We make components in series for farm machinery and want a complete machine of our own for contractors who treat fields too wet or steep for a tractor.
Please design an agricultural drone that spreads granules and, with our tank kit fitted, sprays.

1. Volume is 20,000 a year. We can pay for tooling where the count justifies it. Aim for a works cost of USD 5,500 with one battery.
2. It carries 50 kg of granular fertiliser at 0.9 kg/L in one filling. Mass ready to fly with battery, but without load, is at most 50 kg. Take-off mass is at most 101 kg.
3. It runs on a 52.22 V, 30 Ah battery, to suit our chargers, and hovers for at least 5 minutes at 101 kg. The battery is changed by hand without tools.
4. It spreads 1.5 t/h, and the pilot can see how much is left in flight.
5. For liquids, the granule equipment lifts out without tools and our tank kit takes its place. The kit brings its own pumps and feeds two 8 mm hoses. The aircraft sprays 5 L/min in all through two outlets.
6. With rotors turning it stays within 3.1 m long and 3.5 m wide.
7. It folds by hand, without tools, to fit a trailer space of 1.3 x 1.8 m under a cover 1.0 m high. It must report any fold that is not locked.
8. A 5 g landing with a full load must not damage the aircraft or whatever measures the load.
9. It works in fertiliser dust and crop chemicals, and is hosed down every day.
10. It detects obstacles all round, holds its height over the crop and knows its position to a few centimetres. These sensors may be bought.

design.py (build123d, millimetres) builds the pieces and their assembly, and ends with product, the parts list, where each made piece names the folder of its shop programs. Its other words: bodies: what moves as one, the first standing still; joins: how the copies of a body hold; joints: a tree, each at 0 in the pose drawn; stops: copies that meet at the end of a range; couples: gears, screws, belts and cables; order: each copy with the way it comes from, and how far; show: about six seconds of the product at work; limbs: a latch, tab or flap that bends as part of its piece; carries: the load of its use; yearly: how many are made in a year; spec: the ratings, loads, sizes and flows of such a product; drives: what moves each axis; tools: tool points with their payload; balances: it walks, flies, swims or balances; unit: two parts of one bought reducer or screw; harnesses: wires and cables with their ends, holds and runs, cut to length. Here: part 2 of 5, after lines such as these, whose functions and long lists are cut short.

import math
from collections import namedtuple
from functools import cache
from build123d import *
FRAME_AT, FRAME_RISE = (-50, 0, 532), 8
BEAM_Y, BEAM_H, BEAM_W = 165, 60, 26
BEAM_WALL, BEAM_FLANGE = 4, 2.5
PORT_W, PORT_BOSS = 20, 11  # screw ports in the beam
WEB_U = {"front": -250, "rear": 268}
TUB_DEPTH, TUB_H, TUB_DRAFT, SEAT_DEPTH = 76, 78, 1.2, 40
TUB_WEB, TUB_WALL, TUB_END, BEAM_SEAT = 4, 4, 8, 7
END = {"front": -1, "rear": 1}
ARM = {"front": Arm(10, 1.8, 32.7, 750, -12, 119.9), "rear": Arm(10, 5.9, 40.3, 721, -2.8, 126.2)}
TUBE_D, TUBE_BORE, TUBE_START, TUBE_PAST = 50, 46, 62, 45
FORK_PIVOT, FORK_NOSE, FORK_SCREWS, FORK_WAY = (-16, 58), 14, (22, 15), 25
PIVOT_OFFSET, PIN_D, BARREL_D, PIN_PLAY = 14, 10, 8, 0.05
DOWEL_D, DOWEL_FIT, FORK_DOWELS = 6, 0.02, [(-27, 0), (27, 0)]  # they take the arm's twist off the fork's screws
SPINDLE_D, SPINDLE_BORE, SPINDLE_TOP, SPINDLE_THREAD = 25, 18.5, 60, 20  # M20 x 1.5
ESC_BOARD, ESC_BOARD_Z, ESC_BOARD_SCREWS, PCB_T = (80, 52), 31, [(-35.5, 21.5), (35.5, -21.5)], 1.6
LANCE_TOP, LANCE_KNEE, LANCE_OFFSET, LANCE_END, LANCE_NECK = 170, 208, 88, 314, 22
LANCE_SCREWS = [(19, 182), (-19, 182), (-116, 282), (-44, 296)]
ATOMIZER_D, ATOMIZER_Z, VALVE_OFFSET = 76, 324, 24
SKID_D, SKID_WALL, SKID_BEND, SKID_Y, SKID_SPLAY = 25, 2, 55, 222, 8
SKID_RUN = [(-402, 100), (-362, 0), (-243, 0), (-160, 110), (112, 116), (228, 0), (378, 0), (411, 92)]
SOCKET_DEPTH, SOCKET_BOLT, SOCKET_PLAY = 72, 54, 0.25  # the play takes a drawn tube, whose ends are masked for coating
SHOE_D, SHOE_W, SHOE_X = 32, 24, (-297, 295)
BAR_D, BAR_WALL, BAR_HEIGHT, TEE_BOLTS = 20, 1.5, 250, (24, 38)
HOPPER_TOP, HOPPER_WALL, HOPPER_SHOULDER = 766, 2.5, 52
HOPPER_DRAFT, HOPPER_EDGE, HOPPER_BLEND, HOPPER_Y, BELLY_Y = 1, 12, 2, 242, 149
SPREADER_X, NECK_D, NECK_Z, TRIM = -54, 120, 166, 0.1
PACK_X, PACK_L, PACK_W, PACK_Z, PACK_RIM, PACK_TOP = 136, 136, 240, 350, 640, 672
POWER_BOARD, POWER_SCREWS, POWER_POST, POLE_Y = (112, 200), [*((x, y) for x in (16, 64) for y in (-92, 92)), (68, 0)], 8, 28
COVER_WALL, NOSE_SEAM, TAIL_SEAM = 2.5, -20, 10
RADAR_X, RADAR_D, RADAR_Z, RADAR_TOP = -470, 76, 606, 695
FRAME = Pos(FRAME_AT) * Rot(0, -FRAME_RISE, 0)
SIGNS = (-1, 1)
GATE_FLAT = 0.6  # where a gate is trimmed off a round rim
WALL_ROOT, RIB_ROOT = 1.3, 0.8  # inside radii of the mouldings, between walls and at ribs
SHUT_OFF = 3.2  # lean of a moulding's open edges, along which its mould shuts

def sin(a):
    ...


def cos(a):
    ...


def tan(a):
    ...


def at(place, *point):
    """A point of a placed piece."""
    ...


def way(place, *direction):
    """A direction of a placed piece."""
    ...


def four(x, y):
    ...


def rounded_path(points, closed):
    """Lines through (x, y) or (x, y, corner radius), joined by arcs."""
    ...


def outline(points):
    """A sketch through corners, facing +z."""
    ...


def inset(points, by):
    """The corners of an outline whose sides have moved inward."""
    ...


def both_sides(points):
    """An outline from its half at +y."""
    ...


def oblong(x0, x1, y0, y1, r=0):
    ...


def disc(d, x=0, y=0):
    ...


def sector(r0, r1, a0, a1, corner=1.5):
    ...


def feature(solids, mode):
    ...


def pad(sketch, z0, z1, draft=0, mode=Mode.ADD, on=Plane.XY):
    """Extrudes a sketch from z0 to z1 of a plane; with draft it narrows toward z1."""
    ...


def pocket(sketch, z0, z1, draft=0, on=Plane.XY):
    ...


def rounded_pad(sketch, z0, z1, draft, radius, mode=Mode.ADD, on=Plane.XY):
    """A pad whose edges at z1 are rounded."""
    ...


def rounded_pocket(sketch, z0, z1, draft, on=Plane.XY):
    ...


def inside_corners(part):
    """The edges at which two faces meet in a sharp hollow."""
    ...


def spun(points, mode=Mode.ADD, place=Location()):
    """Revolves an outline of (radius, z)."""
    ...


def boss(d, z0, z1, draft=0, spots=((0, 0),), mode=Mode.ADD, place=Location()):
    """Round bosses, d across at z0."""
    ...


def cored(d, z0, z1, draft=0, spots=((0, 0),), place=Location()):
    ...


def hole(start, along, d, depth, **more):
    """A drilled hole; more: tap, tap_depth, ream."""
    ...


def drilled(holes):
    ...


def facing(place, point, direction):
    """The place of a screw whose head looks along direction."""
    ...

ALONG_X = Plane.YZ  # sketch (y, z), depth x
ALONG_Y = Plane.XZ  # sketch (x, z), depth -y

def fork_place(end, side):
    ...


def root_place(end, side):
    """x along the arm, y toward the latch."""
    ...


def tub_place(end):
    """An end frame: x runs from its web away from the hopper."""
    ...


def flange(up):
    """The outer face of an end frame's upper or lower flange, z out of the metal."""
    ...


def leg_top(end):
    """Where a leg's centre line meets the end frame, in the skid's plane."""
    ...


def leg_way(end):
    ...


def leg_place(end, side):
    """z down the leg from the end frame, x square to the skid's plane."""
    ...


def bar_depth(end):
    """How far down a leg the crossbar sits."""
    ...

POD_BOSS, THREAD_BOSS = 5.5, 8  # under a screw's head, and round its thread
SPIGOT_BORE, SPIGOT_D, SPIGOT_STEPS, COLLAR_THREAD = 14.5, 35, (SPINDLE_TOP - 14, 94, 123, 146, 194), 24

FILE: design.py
RELIEF, KEEPER = (17.8, 2.65), (19.6, LANCE_TOP + 19)  # thread relief, and the groove that keeps the lance on


def make_lance_spigot():
    with BuildPart() as part:
        start, barrel, shoulder, plain, end = SPIGOT_STEPS
        spun([(SPIGOT_BORE / 2, start), (SPINDLE_THREAD / 2 - 1, start), (SPINDLE_THREAD / 2, start + 1), (SPINDLE_THREAD / 2, SPINDLE_TOP - RELIEF[1]),
              (RELIEF[0] / 2, SPINDLE_TOP - RELIEF[1]), (RELIEF[0] / 2, SPINDLE_TOP), (14, SPINDLE_TOP), (14, barrel), (SPIGOT_D / 2, barrel),
              (SPIGOT_D / 2, shoulder), (COLLAR_THREAD / 2, shoulder), (COLLAR_THREAD / 2, plain - 1), (LANCE_NECK / 2, plain), (LANCE_NECK / 2, KEEPER[1]),
              (KEEPER[0] / 2, KEEPER[1]), (KEEPER[0] / 2, KEEPER[1] + RELIEF[1]), (LANCE_NECK / 2, KEEPER[1] + RELIEF[1]), (LANCE_NECK / 2, end - 0.6),
              (LANCE_NECK / 2 - 0.6, end), (SPIGOT_BORE / 2, end)])
    return part.part


COLLAR_PLAY = 7
COLLAR_Z = SPIGOT_STEPS[2] + COLLAR_PLAY


def make_lance_collar(raw=False):
    """A ribbed nut, M24 x 1.5, that locks the lance against the groove in the spigot."""
    with BuildPart() as part:
        bore = [(10.7, COLLAR_Z + 14), (10.5, COLLAR_Z)] if raw else [(COLLAR_THREAD / 2, COLLAR_Z + 14), (COLLAR_THREAD / 2, COLLAR_Z)]
        spun([(20, COLLAR_Z), (19.5, LANCE_TOP), (17, LANCE_TOP), (16.6, COLLAR_Z + 3), (14.6, COLLAR_Z + 3), (14.4, COLLAR_Z + 14), *bore])
        extrude([Rot(0, 0, a) * Pos(0, 0, COLLAR_Z) * oblong(18.6, 21.2, -1.1, 1.1) for a in range(0, 360, 15)], 32, taper=0.6)
    return part.part


VALVE_X, ATOMIZER_MOTOR = VALVE_OFFSET - LANCE_OFFSET, (30, 46)
LANCE_FLOOR, LANCE_GAP = LANCE_END - 2.5, 0.25
LANCE_BORE = [(0, LANCE_TOP - 7), (LANCE_NECK / 2, LANCE_TOP - 4), (LANCE_NECK / 2, KEEPER[1] + 0.3), (KEEPER[0] / 2 + 0.15, KEEPER[1] + 0.35),
              (KEEPER[0] / 2 + 0.15, KEEPER[1] + RELIEF[1] - 0.05), (LANCE_NECK / 2, KEEPER[1] + RELIEF[1]), (LANCE_NECK / 2, LANCE_KNEE - 12),
              (0, LANCE_KNEE - 10)]


def lance_body(side, wall=0.0, mode=Mode.ADD):
    leg = [(15, LANCE_KNEE - 16), (15, LANCE_KNEE + 12, 18), (-52, 283), (-52, LANCE_END), (-84, LANCE_END), (-84, 258, 8), (-15, LANCE_KNEE - 8),
           (-15, LANCE_KNEE - 16)]
    stalk = (outline(inset(leg, wall)), side, side * (wall - 14), 2)
    bent = rounded_pad(*stalk, WALL_ROOT, mode, ALONG_Y) if wall else pad(*stalk, mode, ALONG_Y)
    round_pot = spun([(0, 245 + wall), (12 - wall / 2, 245 + wall), (23 - wall, 258 + wall / 2), (23 - wall, LANCE_END + 1), (0, LANCE_END + 1)], Mode.PRIVATE,
                     Pos(-LANCE_OFFSET, 0))
    pot = feature((round_pot & pad(oblong(-130, 0, 246 + wall, LANCE_END + 0.25 - wall), side, -30 * side, 0.7, Mode.PRIVATE, ALONG_Y)).solids(), mode)
    return bent, pot


def make_lance_half(side):
    with BuildPart() as part:
        deep = POD_BOSS if side > 0 else THREAD_BOSS
        lance_body(side)
        spun([(0, LANCE_TOP - 0.15), (19, LANCE_TOP + 0.12), (19, LANCE_TOP + 2.6), (14.5, LANCE_TOP + 3.6), (14.5, LANCE_KNEE - 14), (0, LANCE_KNEE - 12.5)])
        for x, z in LANCE_SCREWS:
            ear = 8.5 if z > LANCE_KNEE else 7
            pad(oblong(x - ear, x + ear, z - 4.5, z + 4.5, 3), side, -side * POD_BOSS, 1, on=ALONG_Y)
        boss(7.2, -side * (POD_BOSS - 1), -side * deep, 1, LANCE_SCREWS, place=ALONG_Y.location)
        lance_body(side, 2.5, Mode.SUBTRACT)
        fillet([e for e in inside_corners(part) if e.center().Z > LANCE_FLOOR - 1 and e.length > 20], WALL_ROOT)
        d, long = ATOMIZER_MOTOR
        for z in (LANCE_FLOOR - long + 8, LANCE_FLOOR - long - 2):
            cradle = spun([(d / 2 - 4 * (z < LANCE_FLOOR - long), z - 1), (21.2, z - 1), (21.2, z + 3), (d / 2 - 4 * (z < LANCE_FLOOR - long), z + 3)],
                          Mode.PRIVATE, Pos(-LANCE_OFFSET, 0))
            add(cradle & pad(oblong(-130, 6 - LANCE_OFFSET, z, z + 2), -22 * side, 0, 0.7, Mode.PRIVATE, ALONG_Y))
            fillet([e for e in inside_corners(part) if abs(e.center().Z - z - 1) < 1.1 and e.length > 30], RIB_ROOT)
        spun(LANCE_BORE, Mode.SUBTRACT)
        cored(12.1, LANCE_FLOOR - 1, LANCE_END + 1, spots=[(-LANCE_OFFSET, 0)])
        cored(6, LANCE_FLOOR - 1, LANCE_END + 1, spots=[(VALVE_X, 0)])
        cored(3.9 if side > 0 else 2.9, -side * (deep + 0.5), side, 0.5, LANCE_SCREWS, ALONG_Y.location)
        split(bisect_by=Plane((0, side * LANCE_GAP, 0), z_dir=(0, side, 0)))
    return part.part


def make_lance_shell():
    return make_lance_half(-1)


def make_lance_lid():
    return make_lance_half(1)


def d_shape(d, flat):
    """A shaft's section with one flat."""
    return disc(d) & oblong(-d, flat, -d, d)


def make_atomizer_disc():
    with BuildPart() as part:
        spun([(0, -6), (5, -6), (5.2, 2), (ATOMIZER_D / 2 - 0.1, 2), (ATOMIZER_D / 2, 4), (0, 4)])
        extrude([Rot(0, 0, a) * Pos(0, 0, 2.1) * -oblong(19, ATOMIZER_D / 2 - 1, -0.6, 0.6) for a in range(0, 360, 15)], 3.1, taper=1)
        pocket(d_shape(5.25, 2.13), -7, 5, 0.55)
    return part.part


def make_atomizer_ring():
    with BuildPart() as part:
        spun([(28.5, -1), (ATOMIZER_D / 2, -1), (ATOMIZER_D / 2 - 0.1, -2.8), (30.4, -2.8, RIB_ROOT), (30.2, -7), (28.7, -7)])
    return part.part


# ---------------------------------------------------------------- frame
def beam_face(u, side, inner=False):
    """A spot on a side beam's wall: z out of the metal, y up."""
    out = -side if inner else side
    return FRAME * Plane((u, side * BEAM_Y + out * BEAM_W / 2, 0), (-out, 0, 0), (0, out, 0)).location


def folded_root(end, side):
    return root_place(end, side) * Pos(0, -PIVOT_OFFSET) * Rot(0, 0, -ARM[end].fold) * Pos(0, PIVOT_OFFSET)


CRADLE_REACH, CRADLE_DROP, CRADLE_SCREW, CRADLE_R, CRADLE_W = 91, 63, 20, 28.4, 24
CRADLE_WRAP = (68, 292)  # its mouth is 3 narrower than the tube
CRADLE_TOP, CRADLE_BACK = CRADLE_DROP + CRADLE_R + 5, {"front": 13, "rear": 0}  # each holds its tube between root and latch keeper
BRACKET_T = 4  # of all that is screwed to a beam, so that no screw stands into its cable way


def cradle_place(end, side):
    """x off the beam, y toward the folded tube, z along it."""
    arm, face = folded_root(end, side), side * (BEAM_Y + BEAM_W / 2)
    along = Vector(way(arm, 1, 0, 0).X, 0, way(arm, 1, 0, 0).Z).normalized()
    off = Vector(along.Z, 0, -along.X)
    start = Vector(arm.position.X, face, arm.position.Z) - off * CRADLE_DROP
    up = way(FRAME, 0, 0, 1)
    foot = start - along * ((start - FRAME.position).dot(up) / along.dot(up) + CRADLE_BACK[end])
    return Plane(foot, (0, side, 0), Vector(0, side, 0).cross(off)).location


CELL_U, CELL_SCREWS, CELL_PLATE, CELL_REACH, FOOT_T = 45, [(-23, 18), (23, 18)], 6, 40, 2.5
CELL_W, CELL_TOP = 32, 42  # a load cell's rigid case, from which its button stands
CELL_PLACES = [FRAME * Plane((WEB_U["front"], 0, 0), (0, 1, 0), (1, 0, 0)).location,
               *(beam_face(CELL_U, s) * Pos(0, (BEAM_Y + BEAM_W / 2 + CELL_REACH) * tan(HOPPER_DRAFT)) for s in SIGNS)]
GUIDE_PLACES = [beam_face((PACK_X - FRAME_AT[0]) / cos(FRAME_RISE), s, True) * Rot(0, 0, -s * FRAME_RISE) for s in SIGNS]
GUIDE_SCREWS = [(-14, 0), (14, 0)]
COUPLING_U = 88
COUPLING_PLACES = [beam_face(COUPLING_U, s) * Pos(0, -10) for s in SIGNS]
PAYLOAD_PLACE = beam_face(134, 1, True) * Pos(0, -10)


def tapped_under(piece, seats, tap, wall):
    """Tapped holes through a piece's wall under seats whose z points out of it."""
    core = {4: 3.3, 5: 4.2, 6: 5}[tap]
    return [hole((piece.inverse() * s).position, way(piece.inverse() * s, 0, 0, -1), core, wall + 5, tap=tap, tap_depth=wall + 2.2) for s in seats]


def beam_holes(side):
    k = SIGNS.index(side)
    seats = [*(facing(cradle_place(end, side), (0, 0, s * CRADLE_SCREW), (1, 0, 0)) for end in END for s in SIGNS), COUPLING_PLACES[k], *[PAYLOAD_PLACE] * k,
             *(CELL_PLACES[k + 1] * Pos(p) for p in CELL_SCREWS), *(GUIDE_PLACES[k] * Pos(p) for p in GUIDE_SCREWS)]
    ports = [hole((WEB_U[end], 0, s * PORT_W), (-END[end], 0, 0), 5, 24, tap=6, tap_depth=19) for end in END for s in SIGNS]
    return ports + tapped_under(FRAME * Pos(0, side * BEAM_Y), seats, 4, BEAM_WALL)


def beam_section():
    """The corners of the extrusion's outline, then of its room and its two screw ports."""
    y, z, b = BEAM_W / 2 - BEAM_WALL, BEAM_H / 2 - BEAM_FLANGE, PORT_BOSS / 2
    room = both_sides([(-y, z, 1.5), (-b, z, 1.5), (-b, PORT_W - b, 5), (b, PORT_W - b, 5), (b, z, 1.5), (y, z, 1.5)])
    ports = [[(p, q + s * PORT_W, r) for p, q, r in both_sides([(-2.5, 2.5, 2.5), (2.5, 2.5, 2.5)])] for s in SIGNS]
    return both_sides([(-BEAM_W / 2, BEAM_H / 2, 3), (BEAM_W / 2, BEAM_H / 2, 3)]), room, *ports


def make_side_beam(side):
    with BuildPart() as part:
        rim, *rooms = map(outline, beam_section())
        pad(rim - rooms, WEB_U["front"], WEB_U["rear"], on=ALONG_X)
        drilled(beam_holes(side))
    return part.part


def make_left_beam():
    return make_side_beam(-1)


def make_right_beam():
    return make_side_beam(1)


SOCKET_SCREWS, SOCKET_FLANGE, TUB_PAD = [(-16, -28), (20, -28), (-26, 7)], 5, 6.5
COVER_SCREWS = [(x, s * 78) for x in (30, 60) for s in SIGNS]
SIGNAL_WAYS, SIGNAL_W, SIGNAL_D = {"front": [-48], "rear": [-136, 136]}, 17.5, 19
MODULE_SCREWS, ALTIMETER_SCREWS = [(-38, 0), (38, 0)], [(28, -48), (28, 48)]
TRAY_SCREWS = [(x, s * 38) for x in (44, 68) for s in SIGNS]
TRUNK_WAY, TRUNK_WINDOW = BEAM_Y - 1, both_sides([(-9.5, 12.5, 6), (9.5, 12.5, 6)])


def socket_seats(end, side):
    """Where a leg socket's screws enter the end frame."""
    face = tub_place(end) * flange(-1)
    centre = (face.inverse() * leg_place(end, side)).position
    return [face * Pos(centre.X + x, centre.Y + math.copysign(1, centre.Y) * y) for x, y in SOCKET_SCREWS]


def module_place(end):
    return tub_place(end) * ALONG_X.offset(TUB_WEB).location


def end_frame_holes(end):
    tub, holes = tub_place(end), []
    for side in SIGNS:
        fork = fork_place(end, side)
        holes += tapped_under(tub, [facing(fork, (x, 0, z), (0, 1, 0)) for x, z in four(*FORK_SCREWS)], 6, TUB_END)
        holes += [hole((tub.inverse() * fork).position, way(tub.inverse() * fork, 0, -1, 0), FORK_WAY, TUB_END + 9)]
        holes += [hole(at(tub.inverse() * fork, x, 0, z), way(tub.inverse() * fork, 0, -1, 0), DOWEL_D - 0.2, TUB_END + 4, ream=DOWEL_D - DOWEL_FIT)
                  for x, z in FORK_DOWELS]
        holes += tapped_under(tub, socket_seats(end, side), 5, TUB_PAD)
    over, under = POWER_SCREWS + INLET_SCREWS * (end == "rear"), COVER_SCREWS + (ALTIMETER_SCREWS if end == "rear" else TRAY_SCREWS)
    seats = [*(tub * flange(1) * Pos(p) for p in over), *(tub * flange(-1) * Pos(p) for p in under),
             *(module_place(end) * Pos(p) for p in MODULE_SCREWS)]
    return holes + tapped_under(tub, seats + [CELL_PLACES[0] * Pos(p) for p in CELL_SCREWS] * (end == "front"), 4, TUB_WEB)


def tub_body(end, wall, web, ends, reach=260):
    """The trough between the two fork seats, less its walls."""
    with BuildPart() as part:
        half = TUB_H / 2 - wall + bool(wall) * tan(TUB_DRAFT)
        pad(oblong(-reach, reach, -half, half), TUB_DEPTH + bool(wall), web, TUB_DRAFT, on=ALONG_X)
        for side in SIGNS:
            fork = tub_place(end).inverse() * fork_place(end, side)
            split(bisect_by=Plane(at(fork, 0, -ends, 0), z_dir=way(fork, 0, 1, 0)), keep=Keep.BOTTOM)
        fillet([e for e in part.edges() if (1 if not wall else 0) < e.center().X < TUB_DEPTH - 1], 2)
    return part.part


def make_end_frame(end, raw=False):
    with BuildPart() as part:
        add(tub_body(end, 0, 0, 0))
        add(tub_body(end, TUB_PAD, BEAM_SEAT, TUB_END), mode=Mode.SUBTRACT)
        add(tub_body(end, TUB_PAD, TUB_WEB, TUB_END, BEAM_Y - BEAM_W / 2), mode=Mode.SUBTRACT)
        add(tub_body(end, TUB_WALL, TUB_WEB, TUB_END, 108), mode=Mode.SUBTRACT)
        for s in SIGNS:
            pad(oblong(s * 62 - 2, s * 62 + 2, -36, 36), TUB_WEB - 1, 20, 2, on=ALONG_X)  # ribs
            pocket(Pos(s * TRUNK_WAY, 0) * outline(TRUNK_WINDOW), BEAM_SEAT + 1, -1, 3, ALONG_X)
        cored(SIGNAL_D + 0.3, TUB_WEB + 0.5, -1, 3.5, [(y, SIGNAL_W) for y in SIGNAL_WAYS[end]], ALONG_X.location)
        cored(7.3, BEAM_SEAT + 0.5, -1, 3, four(BEAM_Y, PORT_W), ALONG_X.location)
        if not raw:
            drilled(end_frame_holes(end))
    return part.part


def make_front_frame():
    return make_end_frame("front")


def make_rear_frame():
    return make_end_frame("rear")


def make_arm_cradle():
    with BuildPart() as part:
        x, y = CRADLE_REACH, CRADLE_DROP
        strut = [(1.5, -14), (x - 24.2, y - 21.8), (x - 32.3, y + 4.5), (1.5, 16)]
        for s in SIGNS:
            pad(outline(strut), 0, s * 10, 1)
            for a, b in ((0.04, 0.3), (0.35, 0.6), (0.65, 1.05)):
                low, high = ([Vector(p) + (Vector(q) - Vector(p)) * t for t in (a, b)] for p, q in (strut[:2], strut[:1:-1]))
                pocket(outline([(p.X, p.Y + 3.3, 1.5) for p in low] + [(p.X, p.Y - 3.6, 1.5) for p in high[::-1]]), s * 10.5, s * 1.5, 1)
            pad(Pos(x, y) * sector(CRADLE_R, CRADLE_TOP - y, *CRADLE_WRAP), 0, s * CRADLE_W / 2, 0.7)
            pad(oblong(-2, BRACKET_T + CRADLE_SCREW * tan(0.6), -16, 18), 0, s * (CRADLE_SCREW + 6), 0.6)
        split(bisect_by=ALONG_X)
        cored(4.5, -1, BRACKET_T + 1, spots=[(0, s * CRADLE_SCREW) for s in SIGNS], place=ALONG_X.location)
    return part.part


def make_cradle_liner():
    with BuildPart() as part:
        for s in SIGNS:
            pad(sector(TUBE_D / 2, CRADLE_R - 0.02, *CRADLE_WRAP, 1), 0, s * CRADLE_W / 2, 0.55)
        split(bisect_by=ALONG_X.offset(GATE_FLAT / 2 - CRADLE_R))
    return part.part


# ---------------------------------------------------------------- landing gear
LEG_START, TEE_ANGLE, BAR_START = 7, 7.7, 17


def skid_corners():
    tops = [leg_top(end) + leg_way(end) * LEG_START for end in END]
    return [tuple(tops[0])[:2], *((x, y, SKID_BEND) for x, y in SKID_RUN), tuple(tops[1])[:2]]


def skid_holes():
    holes = []
    for end in END:
        down = leg_way(end)
        for depth, along, d in ((SOCKET_BOLT, Vector(0, 0, 1), 5.2), (bar_depth(end) + TEE_BOLTS[0], Vector(down.Y, -down.X), 5.5)):
            holes.append(hole(leg_top(end) + down * depth - along * (SKID_D / 2), along, d, SKID_D + 3))
    return holes


def make_skid():
    with BuildPart() as part:
        path = rounded_path(skid_corners(), False)
        with BuildSketch(Plane(path @ 0, z_dir=path % 0)):
            Circle(SKID_D / 2)
            Circle(SKID_D / 2 - SKID_WALL, mode=Mode.SUBTRACT)
        sweep(path=path)
        drilled(skid_holes())
    return part.part


SHOE_EAR, SHOE_BOLT = 4.5, SHOE_D / 2 + 4

SHOE_HOLES = [hole((SHOE_EAR, SHOE_BOLT, SHOE_W / 2), (-1, 0, 0), 4.2, 2 * SHOE_EAR + 3)]


def make_skid_shoe(raw=False):
    """A slit band that wears in place of the skid; a bolt draws its ears together."""
    with BuildPart() as part:
        grow = SHOE_W / 2 * tan(0.6)
        boss(SHOE_D, 0, SHOE_W, 0.6)
        pad(oblong(-SHOE_EAR - grow, SHOE_EAR + grow, 0, SHOE_BOLT + 5, 1.5), 0, SHOE_W, 0.6)
        cored(SKID_D - 0.3, 0, SHOE_W, 0.6)
        pocket(oblong(-1.2, 1.2, 0, 40), 0, SHOE_W, 0.6)
        if not raw:
            drilled(SHOE_HOLES)
    return part.part


BAR_HALF = SKID_Y - BAR_HEIGHT * sin(SKID_SPLAY)
BAR_HOLES = [hole((0, BAR_D / 2, s * (BAR_HALF - TEE_BOLTS[1])), (0, -1, 0), 4.5, BAR_D + 3) for s in SIGNS]


def make_crossbar():
    with BuildPart() as part:
        pad(disc(BAR_D) - disc(BAR_D - 2 * BAR_WALL), BAR_START - BAR_HALF, BAR_HALF - BAR_START)
        drilled(BAR_HOLES)
    return part.part


TEE_BRANCH, TEE_SEAT, TEE_GAP = Rot(0, 90 + TEE_ANGLE, 0), 16.8, 0.3
TEE_SPOTS = [(0, TEE_BOLTS[0]), (TEE_BOLTS[1] * cos(TEE_ANGLE), -TEE_BOLTS[1] * sin(TEE_ANGLE))]


def tee_bores(mode=Mode.SUBTRACT):
    return [boss(SKID_D, -100, 100, mode=mode), boss(BAR_D + 0.3, 0, 100, mode=mode, place=TEE_BRANCH)]


def make_tee_half(side):
    with BuildPart() as part:
        boss(31.5, -40, 40)
        boss(26.5, 0, 60, place=TEE_BRANCH)
        pad(outline([(14, -33), (40, -14), (40, 4), (14, 33)]), -2.5, 2.5, on=ALONG_Y)
        pad(outline([(-20, -36), (47.6, -36), (57.4, 36), (-20, 36)]), 0, -side * 20, 1, Mode.INTERSECT, ALONG_Y)
        boss(11, 0, -side * TEE_SEAT, 1, TEE_SPOTS, place=ALONG_Y.location)
        tee_bores()
        cored(4.3, 0, -side * 18, -0.6, TEE_SPOTS, ALONG_Y.location)
        split(bisect_by=Plane((0, side * TEE_GAP, 0), z_dir=(0, side, 0)))
    return part.part


def make_tee_shell():
    return make_tee_half(-1)


def make_tee_lid():
    return make_tee_half(1)


def socket_face(end, side):
    """The end frame's underside, in a leg's coordinates."""
    return Plane((0, 0, 0), z_dir=way(leg_place(end, side).inverse() * tub_place(end) * flange(-1), 0, 0, 1))


SOCKET_FLAT = 16.3


def socket_holes(end, side):
    seats = [leg_place(end, side).inverse() * s for s in socket_seats(end, side)]
    return [hole((0, 0, SOCKET_DEPTH), (0, 0, -1), SKID_D + SOCKET_PLAY, SOCKET_DEPTH + 15),
            hole((SOCKET_FLAT, 0, SOCKET_BOLT), (-1, 0, 0), 5.2, 2 * SOCKET_FLAT + 3),
            *(hole(s.position, way(s, 0, 0, 1), 5.5, SOCKET_FLANGE + 2) for s in seats)]


def make_leg_socket(end, side, raw=False):
    with BuildPart() as part:
        face, holes = socket_face(end, side), socket_holes(end, side)
        spots = sorted([h["at"][:2] for h in holes[2:]] + [(-0.62 * h["at"][0], -0.62 * h["at"][1]) for h in holes[2:3]], key=lambda p: math.atan2(p[1], p[0]))
        pad(outline([(*p, 8) for p in inset(spots, -9.5)]), -20, 30, 2.5)
        split(bisect_by=face.offset(SOCKET_FLANGE), keep=Keep.BOTTOM)
        boss(2 * SOCKET_FLAT + 2 * (SOCKET_BOLT + 15) * tan(1), -20, SOCKET_DEPTH, 1)
        split(bisect_by=face, keep=Keep.TOP)
        split(bisect_by=ALONG_X.offset(part.part.bounding_box().min.X + 1.5 * GATE_FLAT))
        if raw:
            cored(SKID_D - 0.5, -8, SOCKET_DEPTH + 1, 1)
        else:
            drilled(holes)
    return part.part


# ---------------------------------------------------------------- nose and tail covers, in frame coordinates
Hull = namedtuple("Hull", "plan side front radius cheek", defaults=[()])
NOSE_PLAN, SPINE_PLAN = both_sides([(-460, 50), (-446, 172), (-250.5, 180)]), both_sides([(-498, 39), (-468, 72), (-254, 94)])
TAIL_PLAN = both_sides([(266, 170), (378, 170), (412, 122)])
HULLS = {
    ("front", 1): [Hull(NOSE_PLAN, [(-480, -40), (-480, 46), (-230, 80), (-230, -40)], [(-200, -40), (-200, 22), (-142, 96), (142, 96), (200, 22), (200, -40)],
                        8),
                   Hull(SPINE_PLAN, [(-510, -40), (-510, 67), (-380, 106), (-230, 120), (-230, -40)],
                        [(-120, -40), (-120, 0), (-34, 132), (34, 132), (120, 0), (120, -40)], 8,
                        [(-498, 39, 70), (-380, 50, 106), (-468, 74, 48)])],
    ("front", -1): [Hull(NOSE_PLAN, [(-480, 0), (-480, -29), (-400, -36), (-230, -36), (-230, 0)], None, 6),
                    Hull(SPINE_PLAN, [(-520, 0), (-476, -48), (-230, -48), (-230, 0)], None, 6),
                    Hull(both_sides([(-440, 100), (-262, 106)]), [(-470, 0), (-404, -72), (-300, -72), (-240, -50), (-240, 0)], None, 8)],
    ("rear", 1): [Hull(TAIL_PLAN, [(262, -10), (277, 84), (374, 84), (430, 56), (430, -10)],
                       [(-190, -10), (-190, 36), (-140, 96), (140, 96), (190, 36), (190, -10)], 10)],
    ("rear", -1): [Hull(TAIL_PLAN, [(250, 30), (250, -36), (392, -36), (430, 4), (430, 30)], None, 10),
                   Hull(both_sides([(280, 104), (388, 100)]), [(250, 30), (250, -68), (352, -68), (420, 0), (420, 30)], None, 8)]}
SEAM, TOWER_WELL = {"front": NOSE_SEAM, "rear": TAIL_SEAM}, 9
TOWERS, TOWER_TOP = {"front": [(x, s * y) for x, y in ((-410, 124), (-352, 134)) for s in SIGNS],
                     "rear": [(x, s * y) for x, y in ((361, 134), (386, 118)) for s in SIGNS]}, {"front": 40, "rear": 58}
LAMP_U, LAMP_Y, LAMP_SIZE = -456, 153, (32, 42, 70)
EYE, EYE_U, EYE_DEPTH, EYE_BORE, EYE_POD = (54, 35), -488, 26, 13, 18
EYES = [(s * EYE[0], EYE[1]) for s in SIGNS]
VENT_U, VENT_Y, VENT_PITCH, VENTS = -387, 66, 7, 10
DIMPLES = [(-415, s * 86) for s in SIGNS]
STEREO_U, STEREO_SCREW, STEREO_TOP, STEREO_TAB = -460, 28, 62, 2.5
GIMBAL_U, GIMBAL_W, GIMBAL_SCREW = -458, -48, 22
RTK_U, RTK_Y, RTK_W = 316, 122, 102
AVIONICS_X, AVIONICS, AVIONICS_SCREWS = 114, (64, 160), (27, 41)
TRAY_T, DAMPER = 3, (8, 15)  # the flight controller hangs from the front frame on four gel dampers
DAMPERS = [(AVIONICS_X + x, y) for x, y in four(*AVIONICS_SCREWS)]
DRAINS = [(-396, s * 88) for s in SIGNS]  # at the nose pan's lowest corners
RADAR_SEAT, RADAR_SCREWS = 551, [(29 * cos(a), 29 * sin(a)) for a in (0, 120, 240)]
RADAR_IN_FRAME = FRAME.inverse() * Pos(RADAR_X, 0, RADAR_SEAT)
DECK_Z, POLE_X, POLE_W, POLE_T = 635.5, 100, 36, 2
PLINTH = both_sides([(-10, 55, 4), (10, 55, 4)])


@cache
def hull(end, up, k, wall):
    """A faceted body from three views, open toward the seam."""
    views = HULLS[end, up][k]
    with BuildPart() as part:
        r = views.radius
        pad(outline(inset(views.plan, r - 15 * tan(2))), SEAM[end] - up * 15, SEAM[end] + up * 160, 2)
        pad(outline(inset(views.side, r)), -250, 250, mode=Mode.INTERSECT, on=ALONG_Y)
        if views.front:
            pad(outline(inset(views.front, r)), -600, 600, mode=Mode.INTERSECT, on=ALONG_X)
        for s in SIGNS * bool(views.cheek):
            a, b, c = (Vector(x, s * y, z) for x, y, z in views.cheek)
            split(bisect_by=Plane(a, z_dir=(b - a).cross(c - a) * s).offset(-r), keep=Keep.BOTTOM)
        offset(amount=r - wall, kind=Kind.ARC)
        split(bisect_by=Plane.XY.offset(SEAM[end] - up * bool(wall)), keep=Keep.TOP if up > 0 else Keep.BOTTOM)
    return part.part


@cache
def cover_body(end, up, wall):
    """A cover's outer body, or with wall the room inside it."""
    with BuildPart() as part:
        for k in range(len(HULLS[end, up])):
            add(hull(end, up, k, wall))
        if (end, up) == ("front", 1):
            fillet(part.edges(Select.NEW), 5 + wall)
            if not wall:
                boss(EYE_POD, EYE_U, EYE_U + EYE_DEPTH, -9, EYES, place=ALONG_X.location)
            cored(RADAR_D + 6.5 + 2 * wall, -wall, 60, -9.5, place=RADAR_IN_FRAME)
        if (end, up) == ("rear", 1):
            boss(66 - 2 * wall, 70, RTK_W - wall, 18, [(RTK_U, s * RTK_Y) for s in SIGNS])
            pocket(oblong(150, PACK_X + POLE_X + 26 + wall, -64 - wall, 64 + wall), DECK_Z - wall, DECK_Z + 50, -14, Plane(FRAME.inverse()))
        if up < 0:
            if not wall:
                fillet(inside_corners(part), WALL_ROOT)
            top = TOWER_TOP[end] - COVER_WALL + wall
            cored(TOWER_WELL + 1.6 * wall, top, -60, -1, TOWERS[end])
            cored(9.5 + 2 * wall, COVER_WALL - wall, 45, -3, COVER_SCREWS, FRAME.inverse() * tub_place(end) * flange(-1))
        if (end, up) == ("front", -1):
            cored(9 + 2 * wall, NOSE_SEAM - COVER_WALL + wall, -60, -2, [(LAMP_U + 22, s * LAMP_Y) for s in SIGNS])
    return part.part


def frame_room(end, up):
    """What the end frame takes out of a cover."""
    rim, w, out = WEB_U[end] + END[end] * (TUB_DEPTH + 0.5), up * (TUB_H / 2 + 0.4), END[end]
    room = outline([(rim + out * (60 + abs(w)) * tan(SHUT_OFF), -up * 60), (rim, w), (rim - out * 110, w - up * 110 * tan(TUB_DRAFT)), (rim - out * 110, -up * 60)])
    return pad(room if up > 0 else Pos(0, 0.39) * room, -250, 250, mode=Mode.PRIVATE, on=ALONG_Y)


def lamp_rooms(mode=Mode.SUBTRACT):
    deep, wide, high = LAMP_SIZE
    gap = 0.3 + (high + 1) * tan(SHUT_OFF)
    return [pad(oblong(LAMP_U - 20, LAMP_U + deep + gap, s * LAMP_Y - wide / 2 - gap, s * LAMP_Y + wide / 2 + gap), NOSE_SEAM - 1, NOSE_SEAM + high + 0.3,
                SHUT_OFF, mode) for s in SIGNS]


def make_cover(end, up):
    with BuildPart() as part:
        add(cover_body(end, up, 0))
        add(cover_body(end, up, COVER_WALL), mode=Mode.SUBTRACT)
        seats = part.edges().filter_by(GeomType.CIRCLE).filter_by(lambda e: e.radius < 5)  # of the screws' heads
        fillet([e for e in inside_corners(part) if e not in seats and e.center().X > EYE_U + EYE_DEPTH], WALL_ROOT)
        add(frame_room(end, up), mode=Mode.SUBTRACT)
        top = TOWER_TOP[end]
        if up > 0:
            posts = [(p, top) for p in TOWERS[end]] + [((STEREO_U, s * STEREO_SCREW), STEREO_TOP) for s in SIGNS] * (end == "front")
            for spot, foot in posts:
                ceiling = max(p.Z for p, _ in cover_body(end, up, COVER_WALL).find_intersection_points(Axis((*spot, 0), (0, 0, 1))))
                add(boss(7, foot, ceiling + 8, -0.7, [spot], Mode.PRIVATE) & cover_body(end, up, COVER_WALL / 2))
                cored(2.9, foot - 0.5, ceiling - 0.5, 0.5, [spot])
        else:
            boss(TOWER_WELL + 1.6 * COVER_WALL, top, SEAM[end], -1, TOWERS[end])
            cored(TOWER_WELL, top - COVER_WALL, SEAM[end], -1, TOWERS[end])
            cored(3.9, top + 0.5, top - 3, 0.5, TOWERS[end])
            cored(4.6, -0.5, 3, 2, COVER_SCREWS, FRAME.inverse() * tub_place(end) * flange(-1))
        if (end, up) == ("front", 1):
            lamp_rooms()
            for s in SIGNS:
                recess = pad(oblong(VENT_U - 6, VENT_U + VENT_PITCH * VENTS, s * (VENT_Y - 7.5), s * (VENT_Y + 7.5), 3), 110, 68, 1, Mode.PRIVATE)
                add(recess - hull(end, up, 1, 0.8), mode=Mode.SUBTRACT)
            vents = [Pos(VENT_U + VENT_PITCH * k, s * VENT_Y, 110) * -oblong(-2.2, 2.2, -5.5, 5.5) for k in range(VENTS) for s in SIGNS]
            extrude(vents, 42, taper=0.7, mode=Mode.SUBTRACT)
            add(boss(6, 45, 70, -2, DIMPLES, Mode.PRIVATE) - cover_body(end, up, COVER_WALL / 2), mode=Mode.SUBTRACT)
            cored(EYE_BORE, EYE_U - 1, EYE_U + EYE_DEPTH, 1, EYES, ALONG_X.location)
            cored(4.9, 0.5, -3, 9.5, RADAR_SCREWS, RADAR_IN_FRAME)
            cored(30, 0.5, -3, 9.5, place=RADAR_IN_FRAME)
        if (end, up) == ("front", -1):
            cored(4, -66, -73, 1, DRAINS)
            cored(3.5, GIMBAL_W + 3, GIMBAL_W - 1, 1, [(GIMBAL_U, s * GIMBAL_SCREW) for s in SIGNS])
            cored(4.5, NOSE_SEAM + 0.5, NOSE_SEAM - 3, 1, [(LAMP_U + 22, s * LAMP_Y) for s in SIGNS])
            cored(14, GIMBAL_W + 3, GIMBAL_W - 1, 1, [(GIMBAL_U, 0)])
        if (end, up) == ("rear", 1):
            cored(10.4, RTK_W + 0.5, RTK_W - 3, 1, [(RTK_U, s * RTK_Y) for s in SIGNS])
            pocket(Pos(PACK_X + POLE_X, 0) * outline(inset(PLINTH, -1.2)), DECK_Z + 0.5, DECK_Z - 3, 9.5, Plane(FRAME.inverse()))
        if (end, up) == ("rear", -1):
            pocket(oblong(250, WEB_U[end] + 54, -56, 56, 4), -30, -80, 1)
    return part.part


def make_nose_hood():
    return make_cover("front", 1)


def make_nose_pan():
    return make_cover("front", -1)


def make_tail_hood():
    return make_cover("rear", 1)


def make_tail_pan():
    return make_cover("rear", -1)


RADAR_DECK, RADAR_UNIT_SCREWS = RADAR_Z - RADAR_SEAT + 6, [(4, -22), (4, 22)]
RADAR_FLUTE = (37, 15)  # angle off the nose, and height of its ledge


def make_radar_base():
    with BuildPart() as part:
        r, high = RADAR_D / 2, RADAR_Z - RADAR_SEAT
        spun([(r + 2, 0), (r, high - 1.5), (r - 0.9, high - 1.5), (r - 1, high), (r - 2.1, high), (r - 2.2, RADAR_DECK), (12, RADAR_DECK),
              (12.1, RADAR_DECK - 2.5), (r - 4.4, RADAR_DECK - 2.5, WALL_ROOT), (r - 4.3, high - 3.5), (r - 2.3, high - 3.5, RIB_ROOT), (r - 0.4, 0)])
        for s in SIGNS:
            pocket(Rot(0, 0, 180 + s * RADAR_FLUTE[0]) * oblong(r + 0.55, r + 4, -4, 4), RADAR_FLUTE[1], high - 2, -0.6)
        split(bisect_by=ALONG_Y.offset(GATE_FLAT / 2 - r - 2))
        boss(7, 0, RADAR_DECK - 2, -0.5, RADAR_SCREWS)
        cored(2.9, -0.5, 12, 0.5, RADAR_SCREWS)
        cored(4.8, RADAR_DECK + 0.5, 15, 0.5, RADAR_SCREWS)
        cored(3.5, RADAR_DECK + 0.5, RADAR_DECK - 3, 1, RADAR_UNIT_SCREWS)
    return part.part


def make_radome():
    with BuildPart() as part:
        r, high = RADAR_D / 2, RADAR_TOP - RADAR_Z
        spun([(r, 0), (r - 1.2, high, 5), (0, high), (0, high - 2), (r - 3.2, high - 2, 3), (r - 2, 0)])
    return part.part


def make_avionics_lid():
    with BuildPart() as part:
        x, y = AVIONICS[0] / 2, AVIONICS_SCREWS[1] - 4.5
        pad(oblong(-x, x, -y - 9, y + 9, 4), 0, 2, 4)
        pad(oblong(0.5 - x, x - 0.5, -y, y, 3), 1, 13, 2.5)
        extrude([Pos(0, 8 * k, 12.5) * oblong(4 - x, x - 4, -1.2, 1.2) for k in range(-4, 5)], 4.5, taper=4)
        pocket(oblong(2.2 - x, x - 2.2, 1.8 - y, y - 1.8, 2), -0.5, 11.2, 3)
        cored(3.7, 2.5, -1, 4, four(*AVIONICS_SCREWS))
    return part.part


TRAY_PLAN = both_sides([(36, 48, 4), (AVIONICS_X + 33, 48, 4), (AVIONICS_X + 33, 36, 4), (AVIONICS_X - 36, 36, 6)])
TRAY_HOLES = [hole((x, y, TRAY_T), (0, 0, -1), 2.5, TRAY_T + 4, tap=3, tap_depth=TRAY_T + 1.5) for x, y in DAMPERS]


def make_avionics_tray():
    with BuildPart() as part:
        pad(outline(TRAY_PLAN), 0, TRAY_T)
        cored(4.5, -1, TRAY_T + 1, spots=TRAY_SCREWS)
        drilled(TRAY_HOLES)
    return part.part


def bare_board(size, holes):
    with BuildPart() as part:
        with BuildSketch():
            RectangleRounded(*size, 3)
            for x, y, d in holes:
                with Locations((x, y)):
                    Circle(d / 2, mode=Mode.SUBTRACT)
        extrude(amount=PCB_T)
    return part.part


POWER_MID, POWER_TILT, POWER_BACK = 64, FRAME_RISE + TUB_DRAFT, tub_place("rear") * flange(1) * Pos(0, 0, POWER_POST + PCB_T)
POLE_ROW = (PACK_X + POLE_X - at(POWER_BACK, 0, 0, -PCB_T / 2).X) / cos(POWER_TILT)
POLE_LEGS, LEG_W, DATA_PINS, INLET_EARS = [5.5 * k for k in range(-3, 4)], 3, [-4.5, -1.5, 1.5, 4.5], four(10, 68)
INLET_SCREWS = [(POLE_ROW + x, y) for x, y in INLET_EARS]
ESC_BOARD_HOLES = [(*p, 3.2) for p in ESC_BOARD_SCREWS]
POWER_HOLES, INLET_HOLES = ([(x - POWER_MID, y, 4.3) for x, y in screws] for screws in (POWER_SCREWS, INLET_SCREWS))
POLE_HOLES = [(POLE_ROW - POWER_MID, s * POLE_Y + y, 4.1) for s in SIGNS for y in POLE_LEGS]
DATA_HOLES = [(POLE_ROW - POWER_MID, y, 1.5) for y in DATA_PINS]
AVIONICS_HOLES = [(*p, 3.2) for p in four(*AVIONICS_SCREWS)]

MOTOR_AMPS, PHASE_AMPS, PEAK_AMPS = 38, 47, 77  # a controller's supply and phase current in a loaded hover, and its limit
SPREADER_AMPS, SPREADER_CORE = 5.3, "AWG18"  # the spreader motor at its rated torque, and its supply pair
HEAVY_ROW, SIGNAL_ROW, ARM_OUTLETS = 41, 18, (78, 50, -50, -78)
TRUNK_ROW, TRUNK_OUTLET, LUG_PITCH, LUG_AT, LUG_T = 47, 16.5, 19, (6, 14), 1.5
TRUNK_PINS = [(x, s * LUG_PITCH / 2 + y, 3) for s in SIGNS for x, y in four(2.75, 2.75)]
TRUNK_HOLES = [(TRUNK_ROW + x, s * TRUNK_OUTLET + y, d) for s in SIGNS for x, y, d in TRUNK_PINS]
TAIL_SOCKETS = {"J8": 70, "J9": -70, "J10": -44, "J11": 46, "J12": 29, "J13": 10, "J14": -8, "J15": -25}
NOSE_SOCKETS = {"J8": -68, "J9": 68, "J10": 42, "J11": -46, "J12": 22, "J13": 0, "J14": 35.7, "J15": -35.7, "J16": -22}
AVIONICS_SOCKETS = {"J1": (22, 60), "J2": (-22, -57), "J3": (-22, -71), "J4": (-22, 71), "J5": (22, -62)}


def make_esc_board():
    return bare_board(ESC_BOARD, ESC_BOARD_HOLES)


def make_power_board():
    return bare_board(POWER_BOARD, POWER_HOLES + INLET_HOLES + POLE_HOLES + DATA_HOLES + TRUNK_HOLES)


def make_breakout_board():
    return bare_board(POWER_BOARD, POWER_HOLES + TRUNK_HOLES)


BRACE_H, BRACE_SEAT, BRACE_RIBS = 6, 2.4, (31, 50)
BRACE_PLAN = both_sides([(-3, 85, 3), (-55, 85, 3), (-55, 99, 3), (55, 99, 3)])


def make_board_brace():
    """A ribbed plate on the back of a distribution board, behind its heavy sockets."""
    with BuildPart() as part:
        screws = [h[:2] for h in POWER_HOLES]
        pad(outline(BRACE_PLAN), 0, BRACE_H, 1.5)
        pocket(outline(inset(BRACE_PLAN, 2)), -0.5, BRACE_H - 1.8, 1.5)
        for rib in (*(oblong(x - 0.8, x + 0.8, -98, 98) for x in BRACE_RIBS), *(oblong(-2, 54, y - 0.8, y + 0.8) for y in (-35, 0, 35))):
            pad(rib, BRACE_H - 1, 0, 1)
        fillet(inside_corners(part), RIB_ROOT)
        boss(11.6, BRACE_H - 1, 0, 1, screws)
        cored(8.4, BRACE_H + 0.5, BRACE_SEAT, 2, screws)
        cored(4.6, BRACE_H, -1, 1, screws)
    return part.part


def make_avionics_board():
    return bare_board(AVIONICS, AVIONICS_HOLES)


# ---------------------------------------------------------------- battery
INLET, INLET_SEAT = Pos(at(POWER_BACK, POLE_ROW, 0, -PCB_T / 2)), Plane(Rot(0, -POWER_TILT, 0)).offset(PCB_T / 2)
POLE_RISE, POLE_KEYS, KEY_D, FOAM_T = 31, [(x, 9) for x in (-11, 0, 11)], 4, 3  # the plastic runs through holes in the blades
PLINTH_H, LEDGE_H, LEDGE_W = PACK_RIM - 3.4 - INLET.position.Z, DECK_Z - COVER_WALL - 0.7 * FOAM_T - INLET.position.Z, 6
POLES_IN_INLET = [Pos(-POLE_T / 2, s * POLE_Y) * ALONG_X.location for s in SIGNS]


def blade_corners():
    legs = [(x + s * LEG_W / 2, y) for x in POLE_LEGS for s, y in ((-1, 2), (-1, -2.8), (1, -2.8), (1, 2))]
    return [*legs[1:-1], (POLE_W / 2, POLE_RISE, 3), (-POLE_W / 2, POLE_RISE, 3)]


def make_contact_blade():
    """Seven legs are soldered through the power board."""
    with BuildPart() as part:
        pad(outline(blade_corners()), 0, POLE_T)
        cored(KEY_D, -1, POLE_T + 1, spots=POLE_KEYS)
    return part.part


def inlet_rooms(wall, mode=Mode.SUBTRACT):
    return [pad(outline(inset(PLINTH, wall - LEDGE_W)), -4, LEDGE_H - wall, 1, mode), pad(outline(inset(PLINTH, wall)), -4, PLINTH_H - wall, 1, mode)]


def make_terminal_block(raw=False):
    """Moulded round both blades and screwed to the rear frame, it takes the push and pull of the battery."""
    blade = make_contact_blade()
    with BuildPart() as part:
        (x, y), rim = INLET_EARS[-1], PLINTH[0][1] + LEDGE_W
        inlet_rooms(0, Mode.ADD)
        ears = pad(oblong(-x - 5, x + 5, -y - 5.5, y + 5.5, 4), -4, 12, 1, Mode.PRIVATE)
        add(split(ears, INLET_SEAT.offset(BRACE_SEAT), Keep.BOTTOM, Mode.PRIVATE))
        gusset = pad(outline([(-y - 4, -4), (y + 4, -4), (y + 3.8, 4), (rim - 2, LEDGE_H - 0.5), (2 - rim, LEDGE_H - 0.5), (-y - 3.8, 4)]), -5, 5,
                     mode=Mode.PRIVATE, on=ALONG_X)
        add(gusset & pad(oblong(-1.3, 1.3, -99, 99), -4, LEDGE_H, 1, Mode.PRIVATE))
        inlet_rooms(2.2)
        pad(oblong(-2.3, 2.3, -POLE_Y - POLE_W / 2 - 2, POLE_Y + POLE_W / 2 + 2, 1), PLINTH_H - 2, 3, 0.6)
        pad(oblong(-5.4, 5.4, -8.8, 8.8, 2), PLINTH_H - 2, 3, 0.6)
        pocket(oblong(-3.7, 3.7, -7.2, 7.2, 1), 2, PLINTH_H + 1, 0.6)
        split(bisect_by=INLET_SEAT)
        cored(5.4, -0.5, BRACE_SEAT + 0.5, POWER_TILT + 0.6, INLET_EARS, INLET_SEAT.location)
        if not raw:
            add([place * blade for place in POLES_IN_INLET], mode=Mode.SUBTRACT)
    return part.part


INLET_GASKET = [inset(PLINTH, -margin) for margin in (LEDGE_W - 0.4, 0)]


def make_inlet_gasket():
    with BuildPart() as part:
        rim, window = map(outline, INLET_GASKET)
        pad(rim - window, 0, FOAM_T)
    return part.part


BAR_ENDS, BUS_Z, BUS_T, BUS_W = (40, POLE_X + 11), 655, 3, 24
PACK_PLAN = both_sides([(-PACK_L / 2 - 3, PACK_W / 2 + 12, 10), (PACK_L / 2 + 3, PACK_W / 2 + 12, 10), (PACK_L / 2 + 3, 60, 4), (POLE_X + 24, 58, 8)])
PACK_SCREWS, GUIDE_W = four(52, PACK_W / 2 + 7), 56


def make_bus_bar():
    with BuildPart() as part:
        pad(oblong(BAR_ENDS[0] - 9, BAR_ENDS[1] + 8.5, -BUS_W / 2, BUS_W / 2, 3), 0, BUS_T)
        cored(6.4, -1, 4, spots=[(x, 0) for x in BAR_ENDS])
    return part.part


def make_battery_case():
    with BuildPart() as part:
        x, y, under = PACK_L / 2, PACK_W / 2, PACK_RIM - 3
        pad(outline(PACK_PLAN), PACK_RIM, under, 2)
        rounded_pad(oblong(-x, x, -y, y, 10), PACK_RIM, PACK_Z, 0.6, WALL_ROOT + 2.6)
        for a, b in four(GUIDE_W / 2 + 2.35, 1):  # 0.2 from the tapered guide
            pad(oblong(a - 2.6, a + 2.6, b * (y - 6), b * (y + 6)), under + 1, 450, 0.5)
        for a in SIGNS:
            for b in range(-75, 76, 30):
                pad(oblong(a * (x - 8), a * (x + 1.4), b - 7, b + 7), under + 1, PACK_Z + 30, 0.6)
        fillet([e for e in inside_corners(part) if e.center().Z > under - 1 or abs(e.center().X) < x - 10], WALL_ROOT)
        rounded_pocket(oblong(2.6 - x, x - 2.6, 2.6 - y, y - 2.6, 7.4), PACK_RIM + 1, PACK_Z + 3, 0.6)
        pocket(oblong(POLE_X - 6, POLE_X + 6, -49, 49, 2), PACK_RIM + 1, under - 1, 1)
        cored(4, PACK_RIM + 0.5, under - 1, 1, PACK_SCREWS)
    return part.part


def make_battery_lid():
    with BuildPart() as part:
        pad(outline(PACK_PLAN), PACK_RIM, PACK_TOP, 2)
        fillet(part.edges().group_by(Axis.Z)[-1], 3.5)
        y, z = CATCH_LUG[0], PACK_TOP - CATCH_LUG[1]
        for x, s in four(6, 1):
            lug = outline([(s * (y - 4.5), PACK_RIM), (s * y, PACK_RIM), (s * (y - 0.3), z), (s * (y - 4.5), z)])
            add(pad(lug, x - 2, x + 2, mode=Mode.PRIVATE, on=ALONG_X) & pad(oblong(x - 1, x + 1, -200, 200), PACK_RIM - 1, PACK_TOP, 0.6, Mode.PRIVATE))
        pocket(outline(inset(PACK_PLAN, 2.5)), PACK_RIM - 1, PACK_TOP - 2.5, 2)
        for s in SIGNS:  # ribs beside the handle's screws, which also hold the receptacle and the cells down
            for y, end, foot in ((HANDLE_Y - 15, POLE_X + 22, BUS_Z), (HANDLE_Y + 8, PACK_L / 2 + 1, BUS_Z - 4)):
                pad(oblong(-PACK_L / 2 - 1, end, s * y - 0.95, s * y + 0.95), PACK_TOP - 2, foot + 0.15, 0.6)
        fillet(inside_corners(part).filter_by_position(Axis.Z, PACK_TOP - 2.6, PACK_TOP - 2.4), WALL_ROOT)
        boss(7, PACK_RIM, PACK_TOP - 2, -0.5, PACK_SCREWS)
        cored(2.9, PACK_RIM - 0.5, PACK_TOP - 3, 0.5, PACK_SCREWS)
        cored(5.5, PACK_TOP + 0.5, PACK_TOP - 3, 1, [(0, s * HANDLE_Y) for s in SIGNS])
        cored(16.5, PACK_TOP + 0.5, PACK_TOP - 3, 1, [(BUTTON_X, 0)])
    return part.part


HANDLE_Y, BUTTON_X = 60, -38
CATCH_LUG, CATCH_W, CATCH_T = (PACK_W / 2 + 14.5, 8), 22, 2.2
CATCH_BARB, CATCH_RAMP = 1.8, 35  # some 80 N of pull on the handle, over the weight, cam both catches open
CATCH_FACE = BEAM_Y - BEAM_W / 2 - CATCH_LUG[0] - 0.3


def guide_corners():
    """The guide widens downward as the gap between the drafted ribs of the battery's case does."""
    x, level = GUIDE_W / 2, GUIDE_PLACES[0].position.Z
    top, foot = PACK_RIM - 2.8 - level, 405 - level
    spread = (top - foot) * tan(0.5)
    return [(-x - spread, foot, 5), (x + spread, foot, 5), (x, top, 5), (-x, top, 5)]


def make_battery_guide():
    with BuildPart() as part:
        deep, level, x = BEAM_Y - BEAM_W / 2 - PACK_W / 2 - 0.3, GUIDE_PLACES[0].position.Z, GUIDE_W / 2
        foot, top = (p[1] for p in guide_corners()[1:3])
        rounded_pad(outline(guide_corners()), 0, deep, 1, 2)
        levels = [foot + 1, -110, -66, -22, 22, top - 1]
        for a, b in zip(levels, levels[1:]):
            half = x + (top - b) * tan(0.5) - 2.2
            rounded_pocket(oblong(-half, half, a + 1, b - 1, 3), -0.5, deep - 2.2, 1)
        boss(12.5, 0, deep - 1, -1, GUIDE_SCREWS)
        fillet(inside_corners(part), WALL_ROOT)
        cored(8.4, BRACKET_T, deep + 1, -1, GUIDE_SCREWS)
        cored(4.6, BRACKET_T + 0.5, -1, 1, GUIDE_SCREWS)
        face, back, hook = CATCH_FACE, CATCH_FACE - CATCH_T, PACK_TOP - CATCH_LUG[1] - level
        crest = hook + CATCH_BARB / tan(CATCH_RAMP)
        catch = [(top - 1.5, back), (crest + 7, back), (crest + 6.9, face), (crest + 1, face + CATCH_BARB), (crest, face + CATCH_BARB), (hook, face),
                 (top + 3, face), (top, face + 1), (top - 1.5, face + 1)]
        add(pad(outline(catch), -x, x, mode=Mode.PRIVATE, on=ALONG_X) & pad(oblong(-CATCH_W / 2, CATCH_W / 2, 0, 200), back - 1, deep, 1, Mode.PRIVATE))
    return part.part


# ---------------------------------------------------------------- hopper and spreader
LOBE_START = 5  # a half begins so far beyond the parting


def shoulder(u):
    return tuple(at(FRAME, u, 0, HOPPER_SHOULDER - LOBE_START * tan(HOPPER_DRAFT)))[::2]


HOPPER_HEAD = [shoulder(-230), (-284, 680), (-212, HOPPER_TOP), (62, HOPPER_TOP), shoulder(120.4)]
HOPPER_BELLY = [(-237, 600), (-298, 330), (-135, 196), (30, 196), (54, 216), (48, 640)]
HOPPER_MOUTH, MOUTH_TOP = [(-196, -192, 30), (44, -192, 30), (44, 192, 30), (-196, 192, 30)], HOPPER_TOP + 10


def hopper_lobe(profile, half, front, plan, wall):
    """One half of the head or belly, drafted from the parting at y = 0."""
    with BuildPart() as part:
        r = HOPPER_EDGE
        pad(outline(inset(profile, r)), -LOBE_START, half - r, HOPPER_DRAFT, on=ALONG_Y)
        pad(outline(inset(front, r)), -400, 200, mode=Mode.INTERSECT, on=ALONG_X)
        pad(outline(inset(plan, r)), 100, 900, mode=Mode.INTERSECT)
        offset(amount=r - wall, kind=Kind.ARC)
        split(bisect_by=ALONG_Y)
    return part.part


@cache
def hopper_body(wall, past=0):
    with BuildPart() as part:
        add(hopper_lobe(HOPPER_HEAD, HOPPER_Y, [(50, 500), (-260, 500), (-260, 706), (-160, 826), (50, 826)],
                        [(-330, 50), (-330, -140), (-210, -260), (20, -260), (100, -180), (100, 50)], wall))
        add(hopper_lobe(HOPPER_BELLY, BELLY_Y, [(50, 170), (-20, 170), (-170, 238), (-170, 700), (50, 700)],
                        [(-360, 50), (-360, -80), (-200, -180), (-4, -180), (90, -86), (90, 50)], wall))
        fillet(part.edges(Select.NEW), HOPPER_BLEND + wall)
        near = pad(oblong(-400, 200, -300, 0), 100, 900, mode=Mode.PRIVATE)
        for neck in (pad(outline(inset(HOPPER_MOUTH, wall)), HOPPER_TOP - 20, MOUTH_TOP + past, mode=Mode.PRIVATE),
                     boss(NECK_D - 2 * wall, NECK_Z - past, 210, 0, [(SPREADER_X, 0)], Mode.PRIVATE)):
            add(neck & near)
            fillet(part.edges(Select.NEW), HOPPER_BLEND + wall)
        panel = [(-212, 342, 22), (-122, 330, 22), (-122, 470, 22), (-200, 458, 22)]
        flute = [(-62, 370, 18), (-16, 370, 18), (-16, 490, 18), (-62, 490, 18)]
        relief = [(-212, 634, 22), (0, 612, 22), (0, 662, 22), (-212, 690, 22)]
        for dent, face in ((panel, BELLY_Y), (flute, BELLY_Y), (relief, HOPPER_Y)):
            pocket(outline(inset(dent, -wall * tan(20))), face + 1 - wall, face - 7 - wall, 50, ALONG_Y)
        mirror(about=Plane.XZ)
    return part.part


SPREADER = Pos(SPREADER_X, 0, 0) * Rot(0, 0, 110)
FEET = [cell * Pos(0, HOPPER_SHOULDER, CELL_REACH) * Rot(90 - HOPPER_DRAFT * bool(k), 0, 0) for k, cell in enumerate(CELL_PLACES)]
FOOT_BOLT, FOOT_H, FOOT_W, FOOT_SLOT, NECK_PIN_Z = 26, 8.8, 22, 5, NECK_Z + 11
FOOT_SEATS = [foot * Rot(0, s * HOPPER_DRAFT * (k == 0), 0) * Pos(s * FOOT_BOLT, 0) for k, foot in enumerate(FEET) for s in SIGNS]
NECK_SEATS = [facing(Location(), (s * NECK_D / 2, 0, NECK_PIN_Z), (s, 0, 0)) for s in SIGNS]
HOPPER_HOLES = [*(hole(at(seat, 0, -1, 1), way(seat, 0, sin(22), -cos(22)), 5.5, 9) for seat in FOOT_SEATS[:2]),  # slanted to clear the belly
                *(hole(seat.position, way(seat, 0, 0, -1), 5.2, 6) for seat in FOOT_SEATS[2:] + [SPREADER * s for s in NECK_SEATS])]

def make_hopper():
    with BuildPart() as part:
        add(hopper_body(0))
        add(hopper_body(HOPPER_WALL, 1), mode=Mode.SUBTRACT)
        drilled(HOPPER_HOLES)
    return part.part


# A keeper at each load cell holds the hopper down: the front foot's two toes, and a lock pin in each side foot, stand in its eyes
LOCK_X, LOCK_Z, LOCK_D, LOCK_GRIP = 54, 13.5, 6, 25  # a pin or toe, along its foot and under the foot's back
LIFT_PLAY, EYE_PLAY = 1.5, 2.5  # over a pin or toe, and beside and under it, so that the cells carry all the weight
STOP_GAP, STOP_W = 0.5, 8  # under an overload, two pads beside a foot's slot land on the cell's case and spare its button
TOE_T, TOE_REACH, TOE_SLIDE, TOE_TILT = 4, 4.5, 7, 1.8  # unpinned, the hopper tilts off its side cells and slides back off the front keeper
LOCK_HOLES = [hole((s * LOCK_X, FOOT_W / 2, LOCK_Z), (0, -1, 0), LOCK_D + 0.2, LOCK_GRIP + 2) for s in SIGNS]
KEEPER_T, KEEPER_R, KEEPER_CHEEK = 3, 4, 35.5
KEEPER_RISE = CELL_REACH - CELL_PLATE - KEEPER_T / 2
KEEPER_LOWER, KEEPER_UPPER = [(-7, 9, 3), (17, 26.5, 3)], [(26, 15, 3), (39, 26.5, 3)]  # a cheek's edges clear the belly and the cell's lead
KEEPER_WEB = [(CELL_W / 2 + 1, 1, 1.5), (CELL_W / 2 + 1, KEEPER_UPPER[0][0], 2)]
